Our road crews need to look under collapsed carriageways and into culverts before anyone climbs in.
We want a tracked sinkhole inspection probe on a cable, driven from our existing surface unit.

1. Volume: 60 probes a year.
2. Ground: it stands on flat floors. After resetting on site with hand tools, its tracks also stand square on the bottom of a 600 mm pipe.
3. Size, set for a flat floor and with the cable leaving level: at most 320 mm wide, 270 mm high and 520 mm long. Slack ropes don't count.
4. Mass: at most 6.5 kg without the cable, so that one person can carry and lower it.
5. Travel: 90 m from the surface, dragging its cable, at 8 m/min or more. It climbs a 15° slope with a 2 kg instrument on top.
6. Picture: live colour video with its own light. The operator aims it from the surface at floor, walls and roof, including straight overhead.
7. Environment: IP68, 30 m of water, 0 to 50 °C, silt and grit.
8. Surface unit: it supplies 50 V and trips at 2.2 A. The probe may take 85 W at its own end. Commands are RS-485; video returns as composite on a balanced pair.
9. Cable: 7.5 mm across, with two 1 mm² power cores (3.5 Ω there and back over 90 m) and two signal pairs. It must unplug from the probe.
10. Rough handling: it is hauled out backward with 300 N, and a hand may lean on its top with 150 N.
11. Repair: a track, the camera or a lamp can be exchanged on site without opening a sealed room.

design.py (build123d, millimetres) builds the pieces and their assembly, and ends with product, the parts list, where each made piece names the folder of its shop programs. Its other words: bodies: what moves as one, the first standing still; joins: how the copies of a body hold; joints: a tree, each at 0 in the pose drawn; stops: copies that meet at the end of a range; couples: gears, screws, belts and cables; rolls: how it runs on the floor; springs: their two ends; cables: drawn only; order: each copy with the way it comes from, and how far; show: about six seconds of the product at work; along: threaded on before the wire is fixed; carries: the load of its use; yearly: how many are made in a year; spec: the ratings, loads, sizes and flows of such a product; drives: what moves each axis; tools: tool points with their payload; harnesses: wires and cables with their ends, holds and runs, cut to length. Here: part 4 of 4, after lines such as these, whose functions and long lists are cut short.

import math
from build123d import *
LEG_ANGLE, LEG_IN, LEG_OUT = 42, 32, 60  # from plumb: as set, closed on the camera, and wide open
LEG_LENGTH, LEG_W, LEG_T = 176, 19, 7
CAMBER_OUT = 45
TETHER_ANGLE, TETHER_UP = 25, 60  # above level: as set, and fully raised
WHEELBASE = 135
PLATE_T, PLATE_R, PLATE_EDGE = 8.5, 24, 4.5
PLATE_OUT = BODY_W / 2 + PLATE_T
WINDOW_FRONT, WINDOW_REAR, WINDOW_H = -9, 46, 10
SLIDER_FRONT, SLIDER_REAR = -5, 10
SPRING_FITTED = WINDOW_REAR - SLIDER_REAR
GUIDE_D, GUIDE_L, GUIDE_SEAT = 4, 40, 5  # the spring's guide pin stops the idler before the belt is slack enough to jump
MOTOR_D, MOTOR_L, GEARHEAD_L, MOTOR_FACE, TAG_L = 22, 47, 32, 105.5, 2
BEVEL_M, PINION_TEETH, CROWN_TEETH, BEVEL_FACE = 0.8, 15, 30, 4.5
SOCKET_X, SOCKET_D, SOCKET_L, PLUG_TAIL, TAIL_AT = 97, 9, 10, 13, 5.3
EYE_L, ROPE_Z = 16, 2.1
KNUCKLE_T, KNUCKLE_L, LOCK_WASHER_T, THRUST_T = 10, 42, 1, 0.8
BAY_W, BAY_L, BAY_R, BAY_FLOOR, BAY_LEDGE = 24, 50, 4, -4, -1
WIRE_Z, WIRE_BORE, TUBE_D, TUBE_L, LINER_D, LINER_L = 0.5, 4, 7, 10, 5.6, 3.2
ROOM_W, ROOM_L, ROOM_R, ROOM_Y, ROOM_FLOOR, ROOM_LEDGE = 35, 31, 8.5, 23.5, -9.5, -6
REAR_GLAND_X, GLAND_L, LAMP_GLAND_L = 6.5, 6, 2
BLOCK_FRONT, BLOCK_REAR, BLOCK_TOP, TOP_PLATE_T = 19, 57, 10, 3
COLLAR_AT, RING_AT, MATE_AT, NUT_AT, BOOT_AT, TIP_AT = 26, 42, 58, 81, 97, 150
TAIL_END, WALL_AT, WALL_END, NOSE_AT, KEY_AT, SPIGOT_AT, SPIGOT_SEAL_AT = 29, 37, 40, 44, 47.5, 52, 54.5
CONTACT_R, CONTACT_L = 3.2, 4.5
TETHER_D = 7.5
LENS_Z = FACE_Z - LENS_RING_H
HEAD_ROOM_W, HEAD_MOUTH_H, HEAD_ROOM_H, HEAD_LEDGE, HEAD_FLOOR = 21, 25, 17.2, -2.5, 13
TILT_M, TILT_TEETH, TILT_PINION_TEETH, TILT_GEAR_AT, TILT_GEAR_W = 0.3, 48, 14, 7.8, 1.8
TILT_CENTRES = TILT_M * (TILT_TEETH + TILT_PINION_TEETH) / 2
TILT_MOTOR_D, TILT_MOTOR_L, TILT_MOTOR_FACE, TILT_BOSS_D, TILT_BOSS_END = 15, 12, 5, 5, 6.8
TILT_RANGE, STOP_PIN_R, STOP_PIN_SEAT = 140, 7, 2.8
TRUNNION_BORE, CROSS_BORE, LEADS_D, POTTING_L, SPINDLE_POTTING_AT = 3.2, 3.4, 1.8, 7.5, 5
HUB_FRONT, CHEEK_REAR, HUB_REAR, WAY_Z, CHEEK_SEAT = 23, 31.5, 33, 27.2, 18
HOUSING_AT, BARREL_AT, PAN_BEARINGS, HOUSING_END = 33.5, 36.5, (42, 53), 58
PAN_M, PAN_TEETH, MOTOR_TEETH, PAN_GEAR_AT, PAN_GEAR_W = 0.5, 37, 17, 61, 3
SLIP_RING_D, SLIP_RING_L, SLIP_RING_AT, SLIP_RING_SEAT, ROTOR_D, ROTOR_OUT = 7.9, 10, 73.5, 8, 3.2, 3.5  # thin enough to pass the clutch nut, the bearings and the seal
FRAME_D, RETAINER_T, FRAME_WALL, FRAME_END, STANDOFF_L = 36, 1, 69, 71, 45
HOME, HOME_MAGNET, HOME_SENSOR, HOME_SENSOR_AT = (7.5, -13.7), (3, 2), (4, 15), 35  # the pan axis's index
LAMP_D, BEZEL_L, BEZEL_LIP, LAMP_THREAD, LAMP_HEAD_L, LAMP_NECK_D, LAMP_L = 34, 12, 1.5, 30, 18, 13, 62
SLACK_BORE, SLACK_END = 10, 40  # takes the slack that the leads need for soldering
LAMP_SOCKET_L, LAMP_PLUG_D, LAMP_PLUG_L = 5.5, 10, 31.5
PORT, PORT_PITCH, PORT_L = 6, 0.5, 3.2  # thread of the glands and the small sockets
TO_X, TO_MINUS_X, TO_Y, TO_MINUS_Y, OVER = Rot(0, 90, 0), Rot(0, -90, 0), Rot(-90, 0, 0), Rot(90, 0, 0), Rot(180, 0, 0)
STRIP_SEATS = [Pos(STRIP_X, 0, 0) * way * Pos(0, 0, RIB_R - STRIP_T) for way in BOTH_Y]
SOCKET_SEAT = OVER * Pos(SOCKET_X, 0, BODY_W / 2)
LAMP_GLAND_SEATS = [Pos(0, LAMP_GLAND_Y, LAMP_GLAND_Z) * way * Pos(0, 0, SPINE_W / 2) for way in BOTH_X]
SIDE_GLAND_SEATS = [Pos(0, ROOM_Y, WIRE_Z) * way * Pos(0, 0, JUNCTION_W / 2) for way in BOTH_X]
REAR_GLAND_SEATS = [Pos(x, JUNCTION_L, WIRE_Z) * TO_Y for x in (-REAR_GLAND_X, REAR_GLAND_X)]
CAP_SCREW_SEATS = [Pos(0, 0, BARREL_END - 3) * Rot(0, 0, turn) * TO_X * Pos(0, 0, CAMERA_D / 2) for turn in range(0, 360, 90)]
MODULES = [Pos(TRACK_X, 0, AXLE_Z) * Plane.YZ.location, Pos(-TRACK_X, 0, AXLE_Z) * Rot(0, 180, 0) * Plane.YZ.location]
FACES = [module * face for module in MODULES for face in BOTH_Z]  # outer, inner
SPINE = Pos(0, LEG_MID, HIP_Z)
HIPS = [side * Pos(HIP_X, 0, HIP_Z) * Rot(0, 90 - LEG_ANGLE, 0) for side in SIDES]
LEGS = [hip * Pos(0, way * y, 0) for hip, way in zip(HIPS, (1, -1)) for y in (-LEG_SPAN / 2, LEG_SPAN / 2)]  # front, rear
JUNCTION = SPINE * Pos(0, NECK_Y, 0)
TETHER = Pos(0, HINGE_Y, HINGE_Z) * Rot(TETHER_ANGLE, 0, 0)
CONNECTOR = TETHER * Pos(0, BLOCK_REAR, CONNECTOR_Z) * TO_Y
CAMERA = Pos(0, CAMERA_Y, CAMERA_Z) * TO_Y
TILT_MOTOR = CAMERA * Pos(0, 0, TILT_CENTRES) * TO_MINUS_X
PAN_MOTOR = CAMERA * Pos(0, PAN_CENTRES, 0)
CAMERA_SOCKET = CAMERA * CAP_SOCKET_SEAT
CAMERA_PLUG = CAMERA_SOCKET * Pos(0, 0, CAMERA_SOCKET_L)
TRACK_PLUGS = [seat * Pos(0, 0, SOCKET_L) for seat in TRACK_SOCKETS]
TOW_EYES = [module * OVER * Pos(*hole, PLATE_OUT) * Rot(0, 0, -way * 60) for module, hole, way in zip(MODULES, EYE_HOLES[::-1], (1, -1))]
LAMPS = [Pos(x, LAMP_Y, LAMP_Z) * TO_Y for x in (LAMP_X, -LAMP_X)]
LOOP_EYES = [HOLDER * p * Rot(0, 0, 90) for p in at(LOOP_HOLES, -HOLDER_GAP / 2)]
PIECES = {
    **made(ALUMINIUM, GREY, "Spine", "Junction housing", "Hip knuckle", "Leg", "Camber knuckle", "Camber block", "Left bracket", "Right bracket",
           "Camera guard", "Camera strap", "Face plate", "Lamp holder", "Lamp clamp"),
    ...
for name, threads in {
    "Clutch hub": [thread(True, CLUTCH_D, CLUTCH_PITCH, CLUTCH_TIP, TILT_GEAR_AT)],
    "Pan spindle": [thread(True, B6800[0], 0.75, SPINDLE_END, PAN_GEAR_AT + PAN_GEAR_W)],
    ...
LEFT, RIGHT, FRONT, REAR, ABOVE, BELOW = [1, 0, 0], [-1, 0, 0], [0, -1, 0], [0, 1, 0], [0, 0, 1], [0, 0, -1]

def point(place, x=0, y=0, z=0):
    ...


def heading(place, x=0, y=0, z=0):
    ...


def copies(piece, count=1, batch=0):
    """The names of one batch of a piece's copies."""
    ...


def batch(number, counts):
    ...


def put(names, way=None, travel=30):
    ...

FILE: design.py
def stretch(name):
    return {"put": [name], "in_place": "opened"}


def pour(name):
    return {"put": [name], "in_place": "poured"}


def group(name, steps, way, travel=60):
    return [{"group": name, "steps": steps}, put("@" + name, way, travel)]


def bearing(name, number):
    return [f"{name} bearing inner-{number}", f"{name} bearing outer-{number}"]


BODIES = {
    "frame": ["Spine-1"],
    "fork": batch(0, {"Pan spindle": 1, "Fork cheek": 2, "Way cover": 1, "Cheek screw": 4, "Wire trunnion": 1, "Drive trunnion": 1, "Clutch hub": 1, "Tilt gear": 1,
                      "Tilt clutch washer": 1, "Tilt clutch nut": 1, "Tilt encoder magnet": 1, "Pan index magnet": 1, "Pan bearing inner": 2, "Pan gear": 1,
                      "Pan clutch washer": 1, "Pan clutch nut": 1, "Inner spacer": 1, "Slip ring rotor": 1, "Slip ring coupling": 1, "Trunnion potting": 1, "Spindle potting": 1}),
    "head": batch(0, {"Head shell": 1, "Face plate": 1, "Face O-ring": 1, "Face screw": 2, "Lens window": 1, "LED window": 4, "Head board": 1, "Camera module": 1,
                      "Lead bead": 1, "Head board screw": 2, "Motor cradle": 1, "Cradle screw": 2, "Tilt motor": 1, "Tilt stop pin": 1, "Tilt O-ring": 2, "Tilt bush": 2}),
    "tilt pinion": ["Tilt pinion-1"],
    "pan pinion": ["Pan motor shaft-1", "Pan pinion-1", "Pinion set screw-1"],
    "tether mount": batch(0, {"Tether block": 1, "Tether arm": 2, "Arm screw": 6, "Perforated plate": 1, "Top plate screw": 4, "Socket shell": 1, "Socket insert": 1,
                              "Insert nut": 1, "Connector O-ring": 1, "Lock collar": 1, "Coupling ring": 1, "Plug shell": 1, "Plug insert": 1, "Plug key": 1, "Boot nut": 1,
                              "Tether boot": 1}),
}
JOINTS = [
    # The pan angle is counted at the motor, and zeroed each time that the spindle's magnet passes the index sensor
    {"name": "pan", "type": "hinge", "on": "frame", "moves": "fork", "at": point(CAMERA, z=PAN_BEARINGS[1]), "axis": REAR},
    {"name": "pan pinion", "type": "hinge", "on": "frame", "moves": "pan pinion", "at": point(PAN_MOTOR, z=FRAME_END), "axis": REAR},
    {"name": "tilt", "type": "hinge", "on": "fork", "moves": "head", "at": point(CAMERA), "axis": LEFT, "range": [-TILT_RANGE, TILT_RANGE]},
    {"name": "tilt pinion", "type": "hinge", "on": "head", "moves": "tilt pinion", "at": point(TILT_MOTOR, z=TILT_MOTOR_FACE), "axis": LEFT},
    {"name": "tether hinge", "type": "hinge", "on": "frame", "moves": "tether mount", "at": point(TETHER), "axis": LEFT,
     "range": [-TETHER_ANGLE, TETHER_UP - TETHER_ANGLE], "holds_by": ["Friction washer-1", "Tether arm-1"]},
]
STOPS = [{"joint": "tether hinge", "at": end, "between": ["Tether arm-1", "Junction housing-1"]} for end in JOINTS[-1]["range"]]
COUPLES = [
    {"follows": "pan pinion", "drive": "pan", "ratio": -PAN_TEETH / MOTOR_TEETH, "between": ["Pan pinion-1", "Pan gear-1"]},
    {"follows": "tilt pinion", "drive": "tilt", "ratio": TILT_TEETH / TILT_PINION_TEETH, "between": ["Tilt pinion-1", "Tilt gear-1"]},
]
DRIVES = [  # the clutches slip at the peak torques
    {"joint": "pan", "by": ["Pan motor-1", "Pan motor shaft-1"], "rated": 0.12, "peak": 0.19, "speed": 26},
    {"joint": "tilt", "by": ["Tilt motor-1", "Tilt pinion-1"], "rated": 0.1, "peak": 0.12, "speed": 12},
]
# Pins and shaft seals are sold over size, and are drawn at the size of their holes; the trunnions' knurls aren't drawn
JOINS = [
    ["Camera barrel-1", "Camera strap-1", "clamp"], ["Lens window-1", "Face plate-1", "glue"], *[[pane, "Face plate-1", "glue"] for pane in copies("LED window", 4)],
    ["Camera module-1", "Head board-1", "solder"], ["Tilt motor-1", "Motor cradle-1", "glue"], ["Tilt stop pin-1", "Head shell-1", "press"],
    ["Wire trunnion-1", "Fork cheek-1", "press"], ["Drive trunnion-1", "Fork cheek-2", "press"], ["Way cover-1", "Fork cheek-1", "glue"],
    ["Pan index magnet-1", "Pan spindle-1", "glue"], ["Pan index sensor-1", "Pan housing-1", "glue"], ["Tilt encoder magnet-1", "Clutch hub-1", "glue"],
    ["Clutch hub-1", "Drive trunnion-1", "glue"],  # a weak retaining compound takes up the hexagon's play, and lets go when the cheek is pulled
    ["Friction washer-1", "Junction housing-1", "glue"], *[[pin, "Spine-1", "press"] for pin in copies("Hip pin", 4)],
    *[[copy, "Junction housing-1", "glue"] for copy in copies("Thermal pad", 2)],
    ["Trunnion potting-1", "Wire trunnion-1", "glue"], ["Spindle potting-1", "Pan spindle-1", "glue"], ["Lead bead-1", "Head board-1", "glue"],
    ["Pan seal-1", "Pan housing-1", "press"], ["Slip ring coupling-1", "Pan spindle-1", "press"], ["Slip ring coupling-1", "Slip ring rotor-1", "press"],
    ["Plug insert-1", "Plug shell-1", "glue"], ["Plug key-1", "Plug shell-1", "press"], ["Jaw pin-1", "Junction housing-1", "press"], ["Jaw pin-1", "Spine-1", "press"],
]
SPRINGS, SIDE_STEPS, LAMP_STEPS = [], [], []

for side, (name, out, inward) in enumerate((("left", LEFT, RIGHT), ("right", RIGHT, LEFT))):
    n, module, hip = side + 1, MODULES[side], HIPS[side]
    outer, inner = 2 * side + 1, 2 * side + 2
    BODIES |= {
        f"{name} legs": batch(side, {"Leg": 2, "Hip knuckle": 2, "Leg washer": 6, "Leg screw": 4, "Foot screw": 2, "Camber knuckle": 2, "Hip lock screw": 1,
                                     "Hip lock washer": 1, "Hip lock nut": 1, "Hip locking pin": 1}),
        f"{name} track": batch(side, {"Track body": 1, "Camber block": 1, "Camber lock washer": 2, "Camber screw": 2, "Lug screw": 2, "Bracket screw": 4, "End cap": 1,
                                      "Cap O-ring": 1, "Track motor": 1, "Motor mount": 1, "Motor screw": 4, "End cap screw": 4, "Pinion bearing outer": 1,
                                      "Seal carrier": 2, "Carrier O-ring": 2, "Carrier screw": 8, "Drive bearing outer": 2, "Shaft X-ring": 2, "Shaft seal": 2, "Tension spring": 2,
                                      "Wear strip": 2, "Strip screw": 8, "Track belt": 1, "Belt cord": 1, "Side plate": 2, "Plate screw": 8, "Track socket": 1, "Track plug": 1,
                                      "Socket O-ring": 1, "Socket screw": 2, "Track plug sleeve": 1, "Ballast weight": 1, "Weight screw": 4, "Eye pivot screw": 1}) + [f"{name.title()} bracket-1"],
        f"{name} sprocket": batch(side, {"Drive shaft": 1, "Bevel crown": 1, "Crown key": 1, "Crown shim": 1, "Drive bearing inner": 2, "Sprocket": 2, "Sprocket washer": 2, "Sprocket screw": 2}),
        f"{name} pinion": batch(side, {"Track motor shaft": 1, "Bevel pinion": 1, "Pinion bearing inner": 1}),
        f"{name} tensioner": batch(side, {"Idler axle": 1, "Slider": 2, "Guide pin": 2, "Axle washer": 2, "Axle screw": 2}),
        f"{name} idler": batch(side, {"Idler": 1, "Idler bush": 2}),
        f"{name} eye": [f"Towing eye-{n}"],
    }
    swing, travel = [0, -out[0], 0], [WINDOW_FRONT - SLIDER_FRONT, SPRING_FITTED + GUIDE_SEAT - GUIDE_L]
    JOINTS += [
        {"name": f"{name} hip", "type": "hinge", "on": "frame", "moves": f"{name} legs", "at": point(hip), "axis": swing,
         "range": [LEG_IN - LEG_ANGLE, LEG_OUT - LEG_ANGLE], "holds_by": ["Hip quadrant-1", f"Hip knuckle-{outer}"], "lifted": True},
        {"name": f"{name} camber", "type": "hinge", "on": f"{name} legs", "moves": f"{name} track", "at": point(hip, LEG_LENGTH), "axis": swing,
         "range": [LEG_ANGLE - LEG_OUT, CAMBER_OUT], "holds_by": [f"Camber lock washer-{outer}", f"Camber knuckle-{outer}"], "lifted": True},
        {"name": f"{name} drive", "type": "hinge", "on": f"{name} track", "moves": f"{name} sprocket", "at": point(module, WHEELBASE), "axis": LEFT},
        {"name": f"{name} pinion", "type": "hinge", "on": f"{name} track", "moves": f"{name} pinion", "at": point(module, MOTOR_FACE), "axis": REAR},
        {"name": f"{name} tension", "type": "slide", "on": f"{name} track", "moves": f"{name} tensioner", "at": point(module), "axis": REAR, "range": travel},
        {"name": f"{name} idler", "type": "hinge", "on": f"{name} tensioner", "moves": f"{name} idler", "at": point(module), "axis": LEFT},
        {"name": f"{name} eye", "type": "hinge", "on": f"{name} track", "moves": f"{name} eye", "at": point(TOW_EYES[side]), "axis": LEFT, "slack": True},
    ]
    STOPS += [
        {"joint": f"{name} hip", "at": LEG_IN - LEG_ANGLE, "between": [f"Hip knuckle-{outer}", "Spine-1"]},
        {"joint": f"{name} hip", "at": LEG_OUT - LEG_ANGLE, "between": [f"Hip knuckle-{outer}", "Spine-1"]},
        {"joint": f"{name} camber", "at": LEG_ANGLE - LEG_OUT, "between": [f"Camber knuckle-{outer}", f"{name.title()} bracket-1"]},
        {"joint": f"{name} camber", "at": CAMBER_OUT, "between": [f"Leg-{outer}", f"{name.title()} bracket-1"]},
        {"joint": f"{name} tension", "at": travel[0], "between": [f"Slider-{outer}", f"Side plate-{outer}"]},
        {"joint": f"{name} tension", "at": travel[1], "between": [f"Guide pin-{outer}", f"Side plate-{outer}"]},
    ]
    COUPLES += [
        {"follows": f"{name} pinion", "drive": f"{name} drive", "ratio": out[0] * CROWN_TEETH / PINION_TEETH, "between": [f"Bevel pinion-{n}", f"Bevel crown-{n}"]},
        *[{"follows": f"{name} idler", "drive": f"{name} drive", "between": [f"Idler-{n}", f"Sprocket-{k}"], "belt": f"Track belt-{n}"} for k in (outer, inner)],
    ]
    DRIVES += [{"joint": f"{name} drive", "by": [f"Track motor-{n}", f"Track motor shaft-{n}"], "rated": 1.9, "peak": 2.8, "speed": 360}]
    JOINS += [[f"Bevel pinion-{n}", f"Track motor shaft-{n}", "glue"], [f"Pinion bearing inner-{n}", f"Bevel pinion-{n}", "press"],
              [f"Tilt bush-{n}", "Head shell-1", "press"], [f"Pan bearing outer-{n}", "Pan housing-1", "press"],
              [f"Lamp body-{n}", "Lamp clamp-1", "clamp"], [f"Lamp board-{n}", f"Lamp body-{n}", "glue"], [f"Reflector-{n}", f"Lamp body-{n}", "glue"],
              [f"Track belt-{n}", f"Belt cord-{n}", "overmould"]]
    carriers, sprockets, sliders = {}, {}, []
    for k, way, back in ((outer, out, inward), (inner, inward, out)):
        JOINS += [[f"Drive bearing inner-{k}", f"Drive shaft-{n}", "press"], [f"Shaft seal-{k}", f"Seal carrier-{k}", "press"],
                  [f"Idler bush-{k}", f"Idler-{n}", "press"], [f"Guide pin-{k}", f"Slider-{k}", "press"]]
        SPRINGS += [{"copy": f"Tension spring-{k}", "from": [f"{name} track", point(FACES[k - 1], WINDOW_REAR, 0, PLATE_OUT - PLATE_T / 2 + 0.1)],
                     "to": [f"{name} tensioner", point(FACES[k - 1], SLIDER_REAR, 0, PLATE_OUT - PLATE_T / 2 + 0.1)]}]
        carriers[k] = [put(f"Carrier O-ring-{k}", way), put(f"Seal carrier-{k}", way), put(copies("Carrier screw", 4, k - 1), way)]
        sprockets[k] = [put(f"{piece}-{k}", way) for piece in ("Shaft X-ring", "Shaft seal", "Sprocket", "Sprocket washer", "Sprocket screw")]
        sliders += [*group(f"slider {k}", [put(f"Slider-{k}"), put(f"Guide pin-{k}", REAR), put(f"Tension spring-{k}", REAR)], way),
                    put(f"Axle washer-{k}", way), put(f"Axle screw-{k}", way)]
    edges = [(k, heading(module * seat, z=1)) for k, seat in zip((outer, inner), STRIP_SEATS)]
    module_steps = [
        put(f"Track body-{n}"), *carriers[inner],  # both bearings are pressed onto the shaft by their inner rings, and slide into the carriers
        *group(f"{name} shaft", [put(f"Drive shaft-{n}"), put(f"Crown key-{n}", heading(module, y=1)), put(f"Bevel crown-{n}", out, 40), put(f"Crown shim-{n}", out),
                                 put(bearing("Drive", outer), out), put(bearing("Drive", inner), inward)], out),
        *carriers[outer],
        *group(f"{name} gearmotor", [put([f"Track motor-{n}", f"Track motor shaft-{n}"]), put(f"Motor mount-{n}", REAR), put(copies("Motor screw", 4, side), REAR),
                                     *group(f"{name} bevel pinion", [put(f"Bevel pinion-{n}"), put(bearing("Pinion", n), FRONT)], REAR)], FRONT, 120),
        put(f"Socket O-ring-{n}", inward), put(f"Track socket-{n}", inward), put(copies("Socket screw", 2, side), inward),
        put(f"Cap O-ring-{n}", FRONT), put(f"End cap-{n}", FRONT), put(copies("End cap screw", 4, side), FRONT),
        *sprockets[inner],
        *[step for k, way in edges for step in (put(f"Wear strip-{k}", way), put(copies("Strip screw", 4, k - 1), way))],
        put(f"Side plate-{inner}", inward), put(copies("Plate screw", 4, inner - 1), inward),
        *group(f"{name} belt", [put(f"Belt cord-{n}"), pour(f"Track belt-{n}")], out),  # the rubber is moulded round the cord, and the two leave the mould as one
        *sprockets[outer],
        *group(f"{name} idler wheel", [put(f"Idler-{n}"), put(f"Idler bush-{inner}", inward), put(f"Idler bush-{outer}", out), put(f"Idler axle-{n}", out, 60)], out),
        put(f"Side plate-{outer}", out), put(copies("Plate screw", 4, outer - 1), out), *sliders,
        put(f"{name.title()} bracket-1", out), put(copies("Bracket screw", 4, side), out), put(f"Camber block-{n}", ABOVE), put(copies("Lug screw", 2, side), out),
        put(f"Towing eye-{n}", inward), put(f"Eye pivot screw-{n}", inward),
        *[put(f"{piece}-{k}", way, 60) for k, way in ((outer, FRONT), (inner, REAR)) for piece in ("Camber lock washer", "Camber knuckle", "Camber screw")],
    ]
    face, under = heading(hip, z=1), heading(hip, z=-1)
    washers = copies("Leg washer", 6, side)
    SIDE_STEPS += [put(copies("Leg", 2, side), face), put(washers[:2] + washers[3:5], face), put(copies("Leg screw", 4, side), face),
                   *group(f"{name} module", module_steps, under, 30), put(washers[2::3], face), put(copies("Foot screw", 2, side), face),
                   put([f"Track plug-{n}", f"Track plug sleeve-{n}"], inward), put(f"Ballast weight-{n}", inward), put(copies("Weight screw", 4, side), inward)]
    LAMP_STEPS += group(f"{name} lamp", [put(f"Lamp body-{n}"), put(f"Lamp socket-{n}", REAR),
                                         *[put(f"{piece}-{n}", FRONT) for piece in ("Lamp board", "Reflector", "Lamp O-ring", "Lamp window", "Lamp bezel")]], ABOVE)

HEAD_STEPS = [
    put("Head shell-1"), put("Tilt stop pin-1", RIGHT), put("Tilt O-ring-1", LEFT), put("Tilt O-ring-2", RIGHT), put("Tilt bush-1", LEFT), put("Tilt bush-2", RIGHT),
    *group("tilt drive", [put("Motor cradle-1"), put(["Tilt motor-1", "Tilt pinion-1"], LEFT)], FRONT), put(copies("Cradle screw", 2), FRONT, 40),
]
# Each trunnion is pressed into its cheek on the bench. The leads are laid in the open way and potted before its cover and the head go on
FORK_STEPS = [
    pour("Spindle potting-1"), *group("wire cheek", [put("Fork cheek-1"), put("Wire trunnion-1", RIGHT)], LEFT), put(copies("Cheek screw", 2), LEFT),
    pour("Trunnion potting-1"), put("Way cover-1", RIGHT, 10), *group("camera head", HEAD_STEPS, RIGHT),
    # The clutch is set on a torque gauge to slip at 0.12 to 0.15 N m, and its thread lock has cured before it goes in
    *group("tilt clutch", [put("Clutch hub-1"), *[put(f"{piece}-1", LEFT) for piece in ("Tilt gear", "Tilt clutch washer", "Tilt clutch nut", "Tilt encoder magnet")]], FRONT),
    *group("drive cheek", [put("Fork cheek-2"), put("Drive trunnion-1", LEFT)], RIGHT), put(copies("Cheek screw", 2, 1), RIGHT),
    *group("imager", [put("Head board-1"), put("Camera module-1", FRONT), pour("Lead bead-1")], FRONT),
    put(copies("Head board screw", 2), FRONT), put("Face O-ring-1", FRONT),
    *group("face", [put("Face plate-1"), put(["Lens window-1", *copies("LED window", 4)], FRONT)], FRONT), put(copies("Face screw", 2), FRONT),
]
CAMERA_STEPS = [
    put("Pan housing-1"), stretch("Barrel O-ring-1"), put("Pan seal-1", FRONT), put(bearing("Pan", 1), REAR), put("Bearing spacer-1", REAR), put("Inner spacer-1", REAR),
    put(bearing("Pan", 2), REAR), put("Bearing retainer-1", REAR), *group("spindle", [put("Pan spindle-1"), put("Pan index magnet-1", REAR)], FRONT),
    put("Pan gear-1", REAR), put("Pan clutch washer-1", REAR), put("Pan clutch nut-1", REAR),
    *group("pan drive", [put("Pan frame-1"), put(["Pan motor-1", "Pan motor shaft-1"], REAR), put(copies("Pan motor screw", 2), FRONT), put("Pan pinion-1", FRONT),
                         put("Pinion set screw-1", BELOW)], REAR),
    put(copies("Frame screw", 2), REAR, 60), put("Pan index sensor-1", REAR, 60),
    *group("slip ring", [put(["Slip ring-1", "Slip ring rotor-1"]), put("Slip ring coupling-1", FRONT)], REAR), put("Stator set screw-1", LEFT),
    *FORK_STEPS, put(copies("Standoff", 3), REAR, 60),
    put("Camera board-1", REAR), put(copies("Camera board screw", 3), REAR), put("Camera barrel-1", REAR, 120),
    *group("camera cap", [put("Rear cap-1"), stretch("Rear cap O-ring-1"), put("Socket O-ring-3", REAR), put("Camera socket-1", REAR), put(copies("Socket screw", 2, 2), REAR)], REAR),
    *[put(screw, heading(CAMERA * seat, z=1)) for screw, seat in zip(copies("Rear cap screw", 4), CAP_SCREW_SEATS)],
]
ALONG, AGAINST, ON_TOP = heading(CONNECTOR, z=1), heading(CONNECTOR, z=-1), heading(TETHER, z=1)
MOUNT_STEPS = [
    put("Tether block-1"), put("Perforated plate-1", ON_TOP), put(copies("Top plate screw", 4), ON_TOP),
    put("Tether arm-1", LEFT), put(copies("Arm screw", 3), LEFT), put("Tether arm-2", RIGHT), put(copies("Arm screw", 3, 1), RIGHT),
    put("Socket shell-1", ALONG), put("Lock collar-1", ALONG, 50),
]
ON_HIP_PIN = ("Hip knuckle", "Hip thrust washer", "Hip pin washer", "Hip pin screw")
ORDER = [
    put("Spine-1"), put("Lamp gland-1", LEFT), put("Lamp gland-2", RIGHT),
    put("Hip quadrant-1", BELOW), *[put(copies(piece, 4)[::2], FRONT, 50) for piece in ("Hip pin", *ON_HIP_PIN)],
    put(copies("Hip locking pin", 2), FRONT), put(copies("Hip lock screw", 2), FRONT), put(copies("Hip lock washer", 2), REAR, 12), put(copies("Hip lock nut", 2), REAR, 12),
    put(copies("Hip pin", 4)[1::2], REAR, 50), put(copies("Hip spacer", 2), REAR, 50), *[put(copies(piece, 4)[1::2], REAR, 50) for piece in ON_HIP_PIN],
    *group("tube", [put("Wire tube-1"), stretch("Tube O-ring-1"), stretch("Tube O-ring-2")], REAR),
    *group("junction", [put("Junction housing-1"), put("Lead gland-1", LEFT), put("Lead gland-2", RIGHT), put(["Lead gland-3", "Camera gland-1"], REAR)], REAR),
    put("Jaw pin-1", LEFT), put(copies("Tongue screw", 2), ABOVE), put(copies("Thermal pad", 2), ABOVE, 40),
    put(["Power board-1", "Drive board-1"], ABOVE, 40), put(copies("Board screw", 5), ABOVE, 40),
    put("Camera saddle-1", BELOW), put(copies("Saddle screw", 2), LEFT), put(copies("Saddle screw", 2, 1), RIGHT),
    *SIDE_STEPS,
    *group("camera", CAMERA_STEPS, BELOW), put(["Camera guard-1", "Camera strap-1"], BELOW), put(copies("Strap screw", 4), BELOW),
    put(["Camera plug-1", "Camera plug sleeve-1"], REAR),
    put("Lamp holder-1", ABOVE), put(copies("Holder screw", 2), ABOVE), put(copies("Loop eye", 2), ABOVE), put(copies("Eye screw", 2), ABOVE),
    *LAMP_STEPS, put(copies("Clamp spacer", 4), ABOVE), put("Lamp clamp-1", ABOVE), put(copies("Clamp screw", 4), ABOVE),
    put(copies("Lamp plug", 2) + copies("Lamp plug sleeve", 2), REAR, 10),
    put("Friction washer-1", LEFT), *group("mount", MOUNT_STEPS, ALONG),
    put("Hinge pivot screw-1", RIGHT), put("Hinge thrust washer-1", LEFT), put("Hinge disc spring-1", LEFT), put("Hinge screw-1", LEFT),
    # The socket insert hangs on the tether link. It is pushed up the shell from inside without turning, and its nut is run on from outside
    {"put": ["Socket insert-1"], "path": [heading(CONNECTOR, z=BLOCK_FRONT - BLOCK_REAR - NOSE_AT - CONTACT_L - 1), heading(TETHER, z=50)]}, put("Insert nut-1", ALONG),
    put(["Spine O-ring-1", "Junction O-ring-1"], ABOVE), put(["Spine lid-1", "Junction lid-1"], ABOVE),
    put(copies("Spine lid screw", 4) + copies("Junction lid screw", 4), ABOVE),
    # Boot, nut, ring and shell are threaded on the tether before its cores are soldered and its braid is potted in the shell
    *group("tether plug", [put("Plug insert-1"), put("Plug shell-1", ALONG), put("Plug key-1", heading(CONNECTOR, y=1)), stretch("Connector O-ring-1")], ALONG),
    put("Coupling ring-1", ALONG, 60),
    *group("boot", [put("Boot nut-1"), put("Tether boot-1", ALONG)], ALONG),
]

# Wiring. The surface controller, with its 2.2 A trip and the stop button that cuts the supply, is left out; it gives 50 V, of which 90 m of tether (3.5 ohm) lose up to 7.
# 43 to 50 V, 1.9 A at the peak, the RS-485 pair and the balanced video pair come by the tether to the drive board, which feeds the power board's 2.5 A fuse,
# and the camera lead by a 0.5 A fuse. Its plugs are rated for 100 V or more, and each converter for more than its suppressor lets through.
# 24 V 3 A, from the power board's converter: by two 3 A contacts the drive board, whose two bridges feed the track leads, hold them to 1.4 A
# and are shut off when a track stalls; and by a 0.5 A fuse and the dimmer each lamp's 0.1 A current sink.
# 5 V 1 A, from the camera board's converter: the video line driver, the pan bridge and encoder;
# and by a 0.5 A fuse the index sensor and, through the slip ring, the head's module, LEDs, Hall sensors and tilt bridge.
SUPPLY_VOLTS, SUPPLY_AMPS, TRACK_AMPS = 50, 1.9, 1.4


def end(copy, by, place, z=0, way=1, **words):
    """A wire end on the Z axis of a place."""
    return {"on": copy, "by": by, "at": point(place, z=z), "out": heading(place, z=way), **words}


def hold(copy, place, z=0):
    return {"by": copy, "at": point(place, z=z), "along": heading(place, z=1)}


def wires(first, second, size, nets):
    return [[net, f"{first}.{k}", f"{second}.{k}", f"{size} {colour}", amps] for k, (net, colour, amps) in enumerate(nets, 1)]


def cable(kind, d, first, second, nets):
    return [{"kind": kind, "d": d, "from": first, "to": second, "cores": [[net, str(k), str(k), colour, amps] for k, (net, colour, amps) in enumerate(nets, 1)]}]


def leads(name, after, first, second, way, size, nets, **words):
    return {"name": name, "after": after, "ends": {"a": first, "b": second}, "runs": [{"via": ["a", *way, "b"], **words}], "wires": wires("a", "b", size, nets)}


def whip(name, after, plug, outside, gland, seat, inside, socket, kind, d, size, nets, holds={}):
    """A cable that is moulded into a plug and potted in a gland, and its cores on their way from the gland to a board."""
    # It is one cable, and goes in with its gland; the lengths outside and inside are listed as two harnesses
    wall, length = ("Spine-1", LAMP_GLAND_L) if gland.startswith("Lamp") else ("Junction housing-1", GLAND_L)
    return [{"name": name, "after": after, "ends": {"plug": plug, "gland": end(wall, "mould", seat, length, drawn=gland)}, "holds": holds,
             "runs": [["gland", *outside, "plug"]], "cables": cable(kind, d, "gland", "plug", nets)},
            leads(f"{name} cores", "Board screw-1", end(gland, "lead", seat, 0, -1), socket, inside, size, nets, dressed=True)]


def on_board(copy, reference):
    return {"board": copy, "ref": reference}


def threaded_to(copy, reference):
    """A plug whose housing goes on after its wires have passed a bore."""
    return {**on_board(copy, reference), "fitted_in_place": True}


VIDEO_PAIR = [("VIDEO_P", "yellow", 0.02), ("VIDEO_N", "green", 0.02)]
TETHER_NETS = [("+48V", "red", SUPPLY_AMPS), ("GND", "black", SUPPLY_AMPS), ("RS485_A", "white", 0.05), ("RS485_B", "blue", 0.05), *VIDEO_PAIR]
TETHER_CORES = [(net, colour + " 1 mm2", amps) for net, colour, amps in TETHER_NETS[:2]] + TETHER_NETS[2:]
POWER_NETS = [*TETHER_NETS[:2], *[("+24V", "orange", TRACK_AMPS)] * 2, ("GND", "black", SUPPLY_AMPS), ("DIM", "white", 0.01)]
CAMERA_NETS = [("CAMERA_SUPPLY", "red", 0.2), ("GND", "black", 0.2), *TETHER_NETS[2:]]
PAN_NETS = [("PAN_A", "red", 0.2), ("PAN_B", "white", 0.2), ("+5V", "blue", 0.01), ("ENCODER_A", "green", 0.01), ("ENCODER_B", "yellow", 0.01), ("GND", "black", 0.01)]
HEAD_NETS = [("HEAD_5V", "red", 0.3), ("GND", "black", 0.3), ("VIDEO", "yellow", 0.02), ("HEAD_DATA", "white", 0.01)]
LAMP_NETS = [("LAMP_SUPPLY", "red", 0.1), ("LAMP", "black", 0.1)]
# The head's leads run in along the tilt axis and come back in one wide turn between the board and the motor
HEAD_LOOP = [point(CAMERA, x, y, z) for x, y, z in ((6, -1.5, 0.3), (1, -3.5, 0.3), (-3.5, 1, 0.2), (-1, 6.5, 1.8), (4, 7.5, 4.5), (8.4, 6, 3))]
LAMP_COIL = [(0, 0, SLACK_END), *[(3.4 * math.cos(k * math.pi / 2), 3.4 * math.sin(k * math.pi / 2), SLACK_END - 4 - 2 * k) for k in range(10)]]
HARNESSES = [
    {"name": "Tether", "after": "Plug insert-1", "holds": {"boot": hold("Tether boot-1", CONNECTOR, (BOOT_AT + TIP_AT) / 2)},
     "ends": {"plug": end("Plug insert-1", "solder", CONNECTOR, MATE_AT, row=LEFT, pitch=1.9),
              "reel": {"by": "open", "body": "tether mount", "at": point(CONNECTOR, z=TIP_AT + 2), "out": AGAINST}},
     "runs": [["plug", 64.5, "boot", 28, "reel"]], "cables": cable("4x0.25 + 2x1 red PUR cable in twisted pairs, with aramid braid", TETHER_D, "plug", "reel", TETHER_CORES)},
    *whip("Tether link", "Insert nut-1", end("Socket insert-1", "mould", CONNECTOR, TAIL_END, -1), [109], "Lead gland-3", JUNCTION * REAR_GLAND_SEATS[0],
          [0, point(JUNCTION, -6.5, 35.6, 1), point(JUNCTION, -9, 35.4, 10.5), point(JUNCTION, -6.3, 30.6, 10.5)], threaded_to("Drive board-1", "J1"),
          "6x0.14 PUR cable in twisted pairs", 4.2, "AWG26 PTFE", TETHER_NETS),
    *whip("Camera lead", "Camera plug-1", end("Camera socket-1", "mould", CAMERA_PLUG * Pos(0, 0, TAIL_AT) * TO_X, PLUG_TAIL, drawn="Camera plug-1"), [35], "Camera gland-1",
          JUNCTION * REAR_GLAND_SEATS[1], [0, point(JUNCTION, 6.5, 36, 2.5), point(JUNCTION, 7, 35, 8), point(JUNCTION, 7.4, 32, 9)], threaded_to("Drive board-1", "J2"),
          "6x0.08 PUR cable in twisted pairs", 3.5, "AWG28 PTFE", CAMERA_NETS),
    leads("Power link", "Board screw-1", threaded_to("Power board-1", "J1"), threaded_to("Drive board-1", "J3"),
          [0, point(SPINE, 0, BAY_L / 2, WIRE_Z), point(JUNCTION, 0, 10.5, WIRE_Z), point(JUNCTION, 0, 11.4, 10.5), point(JUNCTION, 0, 15.8, 10.5)],
          "AWG24 PTFE", POWER_NETS, dressed=True),
    leads("Camera socket leads", "Camera board screw-1", end("Camera socket-1", "lead", CAMERA_SOCKET, -PORT_L, -1), threaded_to("Camera board-1", "J1"),
          [72, point(CAMERA, 6.5, 0, 141), point(CAMERA, 4, -8, 137), point(CAMERA, -7, -6, 135), point(CAMERA, -7, 5, 132)], "AWG28 PTFE", CAMERA_NETS),
    leads("Pan motor leads", "Camera board screw-1", end("Pan motor-1", "lead", PAN_MOTOR, FRAME_END + 30), on_board("Camera board-1", "J2"), [26, point(CAMERA, -7, 8, 103)], "AWG28 PTFE", PAN_NETS),
    leads("Pan index leads", "Camera board screw-1", end("Pan index sensor-1", "lead", CAMERA * Pos(*HOME), HOME_SENSOR_AT + HOME_SENSOR[1]), threaded_to("Camera board-1", "J4"), [72],
          "AWG30 PTFE", [("HEAD_5V", "red", 0.01), ("GND", "black", 0.01), ("PAN_INDEX", "white", 0.01)], cover="sleeve"),
    leads("Slip ring leads", "Camera board screw-1", end("Slip ring-1", "lead", CAMERA, SLIP_RING_AT + SLIP_RING_L), on_board("Camera board-1", "J3"), [35], "AWG30 PTFE", HEAD_NETS),
    {"name": "Head leads", "after": "Stator set screw-1", "wires": wires("rotor", "board", "AWG32 silicone", [("HEAD_5V>+5V", *HEAD_NETS[0][1:]), *HEAD_NETS[1:]]),
     "ends": {"rotor": end("Slip ring rotor-1", "lead", CAMERA, SLIP_RING_AT - ROTOR_OUT, -1), "board": {**on_board("Head board-1", "J1"), "out": REAR}},
     "holds": {"spindle": {**hold("Spindle potting-1", CAMERA * Pos(SPINDLE_POTTING_AT, 0, WAY_Z) * TO_X, POTTING_L / 2), "after": "Spindle potting-1"},
               "trunnion": {**hold("Trunnion potting-1", CAMERA * TO_MINUS_X, -(HEAD_ROOM_W + POTTING_L) / 2), "after": "Trunnion potting-1"}},
     "runs": [{"via": ["rotor", 0, point(CAMERA, z=WAY_Z), "spindle", 0, point(CAMERA, 19, 0, WAY_Z), point(CAMERA, 19.8), "trunnion"], "dressed": True},
              ["trunnion", 42, *HEAD_LOOP, "board"]]},
    leads("Tilt motor leads", "Cheek screw-3", end("Tilt motor-1", "lead", CAMERA * Pos(TILT_MOTOR_L - TILT_MOTOR_FACE - 2, 0, TILT_CENTRES) * Rot(-140, 0, 0), TILT_MOTOR_D / 2),
          {**on_board("Head board-1", "J2"), "out": REAR, "after": "Head board-1"}, [22, point(CAMERA, 4, 5, 0.3), point(CAMERA, 3, 0, 0.2), point(CAMERA, 2.5, -5, 1.5)],
          "AWG32 silicone", [("TILT_A", "red", 0.1), ("TILT_B", "black", 0.1)]),
]
for side, (name, way) in enumerate((("Left", 1), ("Right", -1))):
    n, module, lamp, leg = side + 1, MODULES[side], LAMPS[side], LEGS[2 * side + 1]
    motor_nets, tags = [(f"{name.upper()}_A", "red", TRACK_AMPS), (f"{name.upper()}_B", "black", TRACK_AMPS)], MOTOR_FACE - GEARHEAD_L - MOTOR_L - TAG_L / 2
    HARNESSES += [
        *whip(f"{name} track lead", f"Track plug-{n}", end(f"Track socket-{n}", "mould", TRACK_PLUGS[side] * Pos(0, 0, TAIL_AT) * TO_X, PLUG_TAIL, drawn=f"Track plug-{n}"),
              [98, [way * 42, 180, 190], [way * 40, 155, 168], "upper", 20, "lower", 153, [way * 94, 143, 91], [way * 78, 135, 46]], f"Lead gland-{n}", JUNCTION * SIDE_GLAND_SEATS[side],
              [0, point(JUNCTION, way * 14.3, ROOM_Y, 1), point(JUNCTION, way * 14.3, ROOM_Y, 10), point(JUNCTION, way * 7.7, ROOM_Y, 10)],
              {**threaded_to("Drive board-1", f"J{n + 3}"), "keyed": "each lead reaches only the socket on its side"}, "2x0.25 PUR cable", 4.2, "AWG24 PTFE", motor_nets,
              {tape: {"by": "tape", "on": f"Leg-{2 * n}", "at": point(leg, along, 0, KNUCKLE_T / 2 - 2.2), "along": heading(leg, 1)} for tape, along in (("upper", 78), ("lower", 98))}),
        leads(f"{name} motor leads", f"Track socket-{n}", end(f"Track socket-{n}", "lead", module * SOCKET_SEAT, -PORT_L, -1),
              end(f"Track motor-{n}", "solder", module * Pos(tags, 0, 0), -0.75, -1, pins={"1": point(module, tags, 6, -0.75), "2": point(module, tags, -6, -0.75)}),
              [0, point(module, SOCKET_X - 7, 0, -12), point(module, tags, 0, -12)], "AWG28 PTFE", motor_nets, dressed=True),
        *whip(f"{name} lamp lead", "Lamp plug-1", end(f"Lamp socket-{n}", "mould", lamp, LAMP_L + LAMP_SOCKET_L + LAMP_PLUG_L, drawn=f"Lamp plug-{n}"),
              [43], f"Lamp gland-{n}", SPINE * LAMP_GLAND_SEATS[side], [0, point(SPINE, way * 8, 17, 6), point(SPINE, way * 8.5, 11, 6)],
              {**on_board("Power board-1", f"J{n + 1}"), "out": ABOVE}, "2x0.08 PUR cable", 2.8, "AWG28 PTFE", LAMP_NETS),
        leads(f"{name} lamp socket leads", f"Lamp socket-{n}", end(f"Lamp socket-{n}", "lead", lamp, LAMP_L - PORT_L, -1),
              {**on_board(f"Lamp board-{n}", "J1"), "out": REAR, "after": f"Lamp board-{n}"}, [72, *[point(lamp, *p) for p in LAMP_COIL]], "AWG28 PTFE", LAMP_NETS),
    ]


def line_through(way):
    return [["frame", here, list((Vector(*after) - Vector(*before)).normalized())] for before, here, after in zip(way, way[1:], way[2:])]


# Wire ropes: the towing bridle between the tracks, and the recovery loop on the lamp holder.
# The bridle passes under the camera and the tether mount and is lifted only by the slack tether; under drag it falls behind the tracks and pulls at their eyes
BRIDLE_WAY = [point(TOW_EYES[1], EYE_L, 0, ROPE_Z), [-69, 172, 83], [-35, 213, 128], [20, 243, 152], [36, 226, 180], [38, 214, 208], [54, 212, 220], [76, 205, 187],
              point(TOW_EYES[0], EYE_L, 0, ROPE_Z)]
CABLES = [
    {"d": 2, "finish": "blackened steel", "through": [
        ["right eye", BRIDLE_WAY[0], heading(TOW_EYES[1], 1)], *line_through(BRIDLE_WAY), ["left eye", BRIDLE_WAY[-1], heading(TOW_EYES[0], -1)]]},
    {"d": 2, "finish": "blackened steel", "through": [
        ["frame", point(LOOP_EYES[1], EYE_L, 0, ROPE_Z), REAR], ["frame", [-1, 130, 232], [0.15, 1, 0.08]], ["frame", [20, 195, 235], [0.35, 1, 0]],
        ["frame", [44, 256, 238], [1, -0.35, 0.2]], ["frame", [27, 191, 237], [-0.35, -1, 0]], ["frame", [7, 128, 234], [-0.1, -1, -0.1]],
        ["frame", point(LOOP_EYES[0], EYE_L, 0, ROPE_Z), FRONT]]},
]
# The tether on its way to the reel: a loop back to its grip on the bridle, then down to the floor.
TETHER_WAY = [point(CONNECTOR, z=TIP_AT - 20), point(CONNECTOR, z=TIP_AT), [12, 436, 286], [50, 451, 263], [98, 455, 209], [128, 435, 160], [121, 405, 113], [87, 365, 93],
              [52, 325, 98], [28, 280, 133], [29, 243, 176], [50, 218, 224], [78, 212, 239], [118, 202, 234], [155, 183, 197], [180, 163, 126], [200, 145, 42], [232, 130, 7],
              [271, 179, 4], [333, 230, 4], [392, 250, 4], [440, 250, 4], [490, 250, 4]]
TETHER_LINE = line_through(TETHER_WAY)
TETHER_LINE[0] = ["tether mount", TETHER_WAY[1], ALONG]
CABLES += [{"d": TETHER_D, "finish": "#a81c1c plastic", "through": TETHER_LINE}, {"d": TETHER_D + 2, "finish": "black rubber", "through": TETHER_LINE[9:12]}]
HOOK_WAY = [[31, 240, 180], [35, 229, 184], [42, 217, 195], [39, 214, 201], [36.5, 223, 198], [30, 236, 187]]
CABLES += [{"d": 3, "finish": "stainless steel", "through": line_through([HOOK_WAY[-1], *HOOK_WAY, *HOOK_WAY[:2]])}]

product = {
    "name": "Tracked sinkhole inspection probe (tethered crawler robot)",
    "yearly": 60,
    "pieces": PIECES, "bodies": BODIES, "joins": JOINS, "joints": JOINTS, "stops": STOPS, "couples": COUPLES, "drives": DRIVES, "springs": SPRINGS,
    "rolls": {"along": FRONT, "wheels": [["left drive", "Sprocket-1"], ["right drive", "Sprocket-3"]]},  # it runs on the belts round these wheels
    "harnesses": HARNESSES, "cables": CABLES, "order": ORDER,
    "tools": [{"on": "Lens window-1", "at": point(CAMERA, z=LENS_Z), "payload_kg": 0}],  # the camera only looks
    "carries": [{"on": ["Spine lid-1"], "newtons": 20}],  # a sonde or other instrument
    "spec": {"grams": 5000,  # an estimate, without the tether
             "volts": SUPPLY_VOLTS, "watts": 85, "ip": 68, "depth_m": 30, "celsius": [0, 50], "use": "outdoor, wet",
             "loads": [{"on": "Spine lid-1", "newtons": 150, "way": BELOW},  # a hand leans on it
                       *[{"on": eye, "newtons": 150, "way": REAR} for eye in copies("Towing eye", 2)]]},  # it is hauled out by the bridle
    "show": [{"light": True, "seconds": 0.5}, {"move": {"roll": 225}, "seconds": 1.5}, {"move": {"tilt": -60}, "seconds": 1}, {"move": {"pan": 360}, "seconds": 2},
             {"move": {"tilt": 80}, "seconds": 1}, {"move": {"tilt": 0, "roll": 0}, "seconds": 1.5}],
}
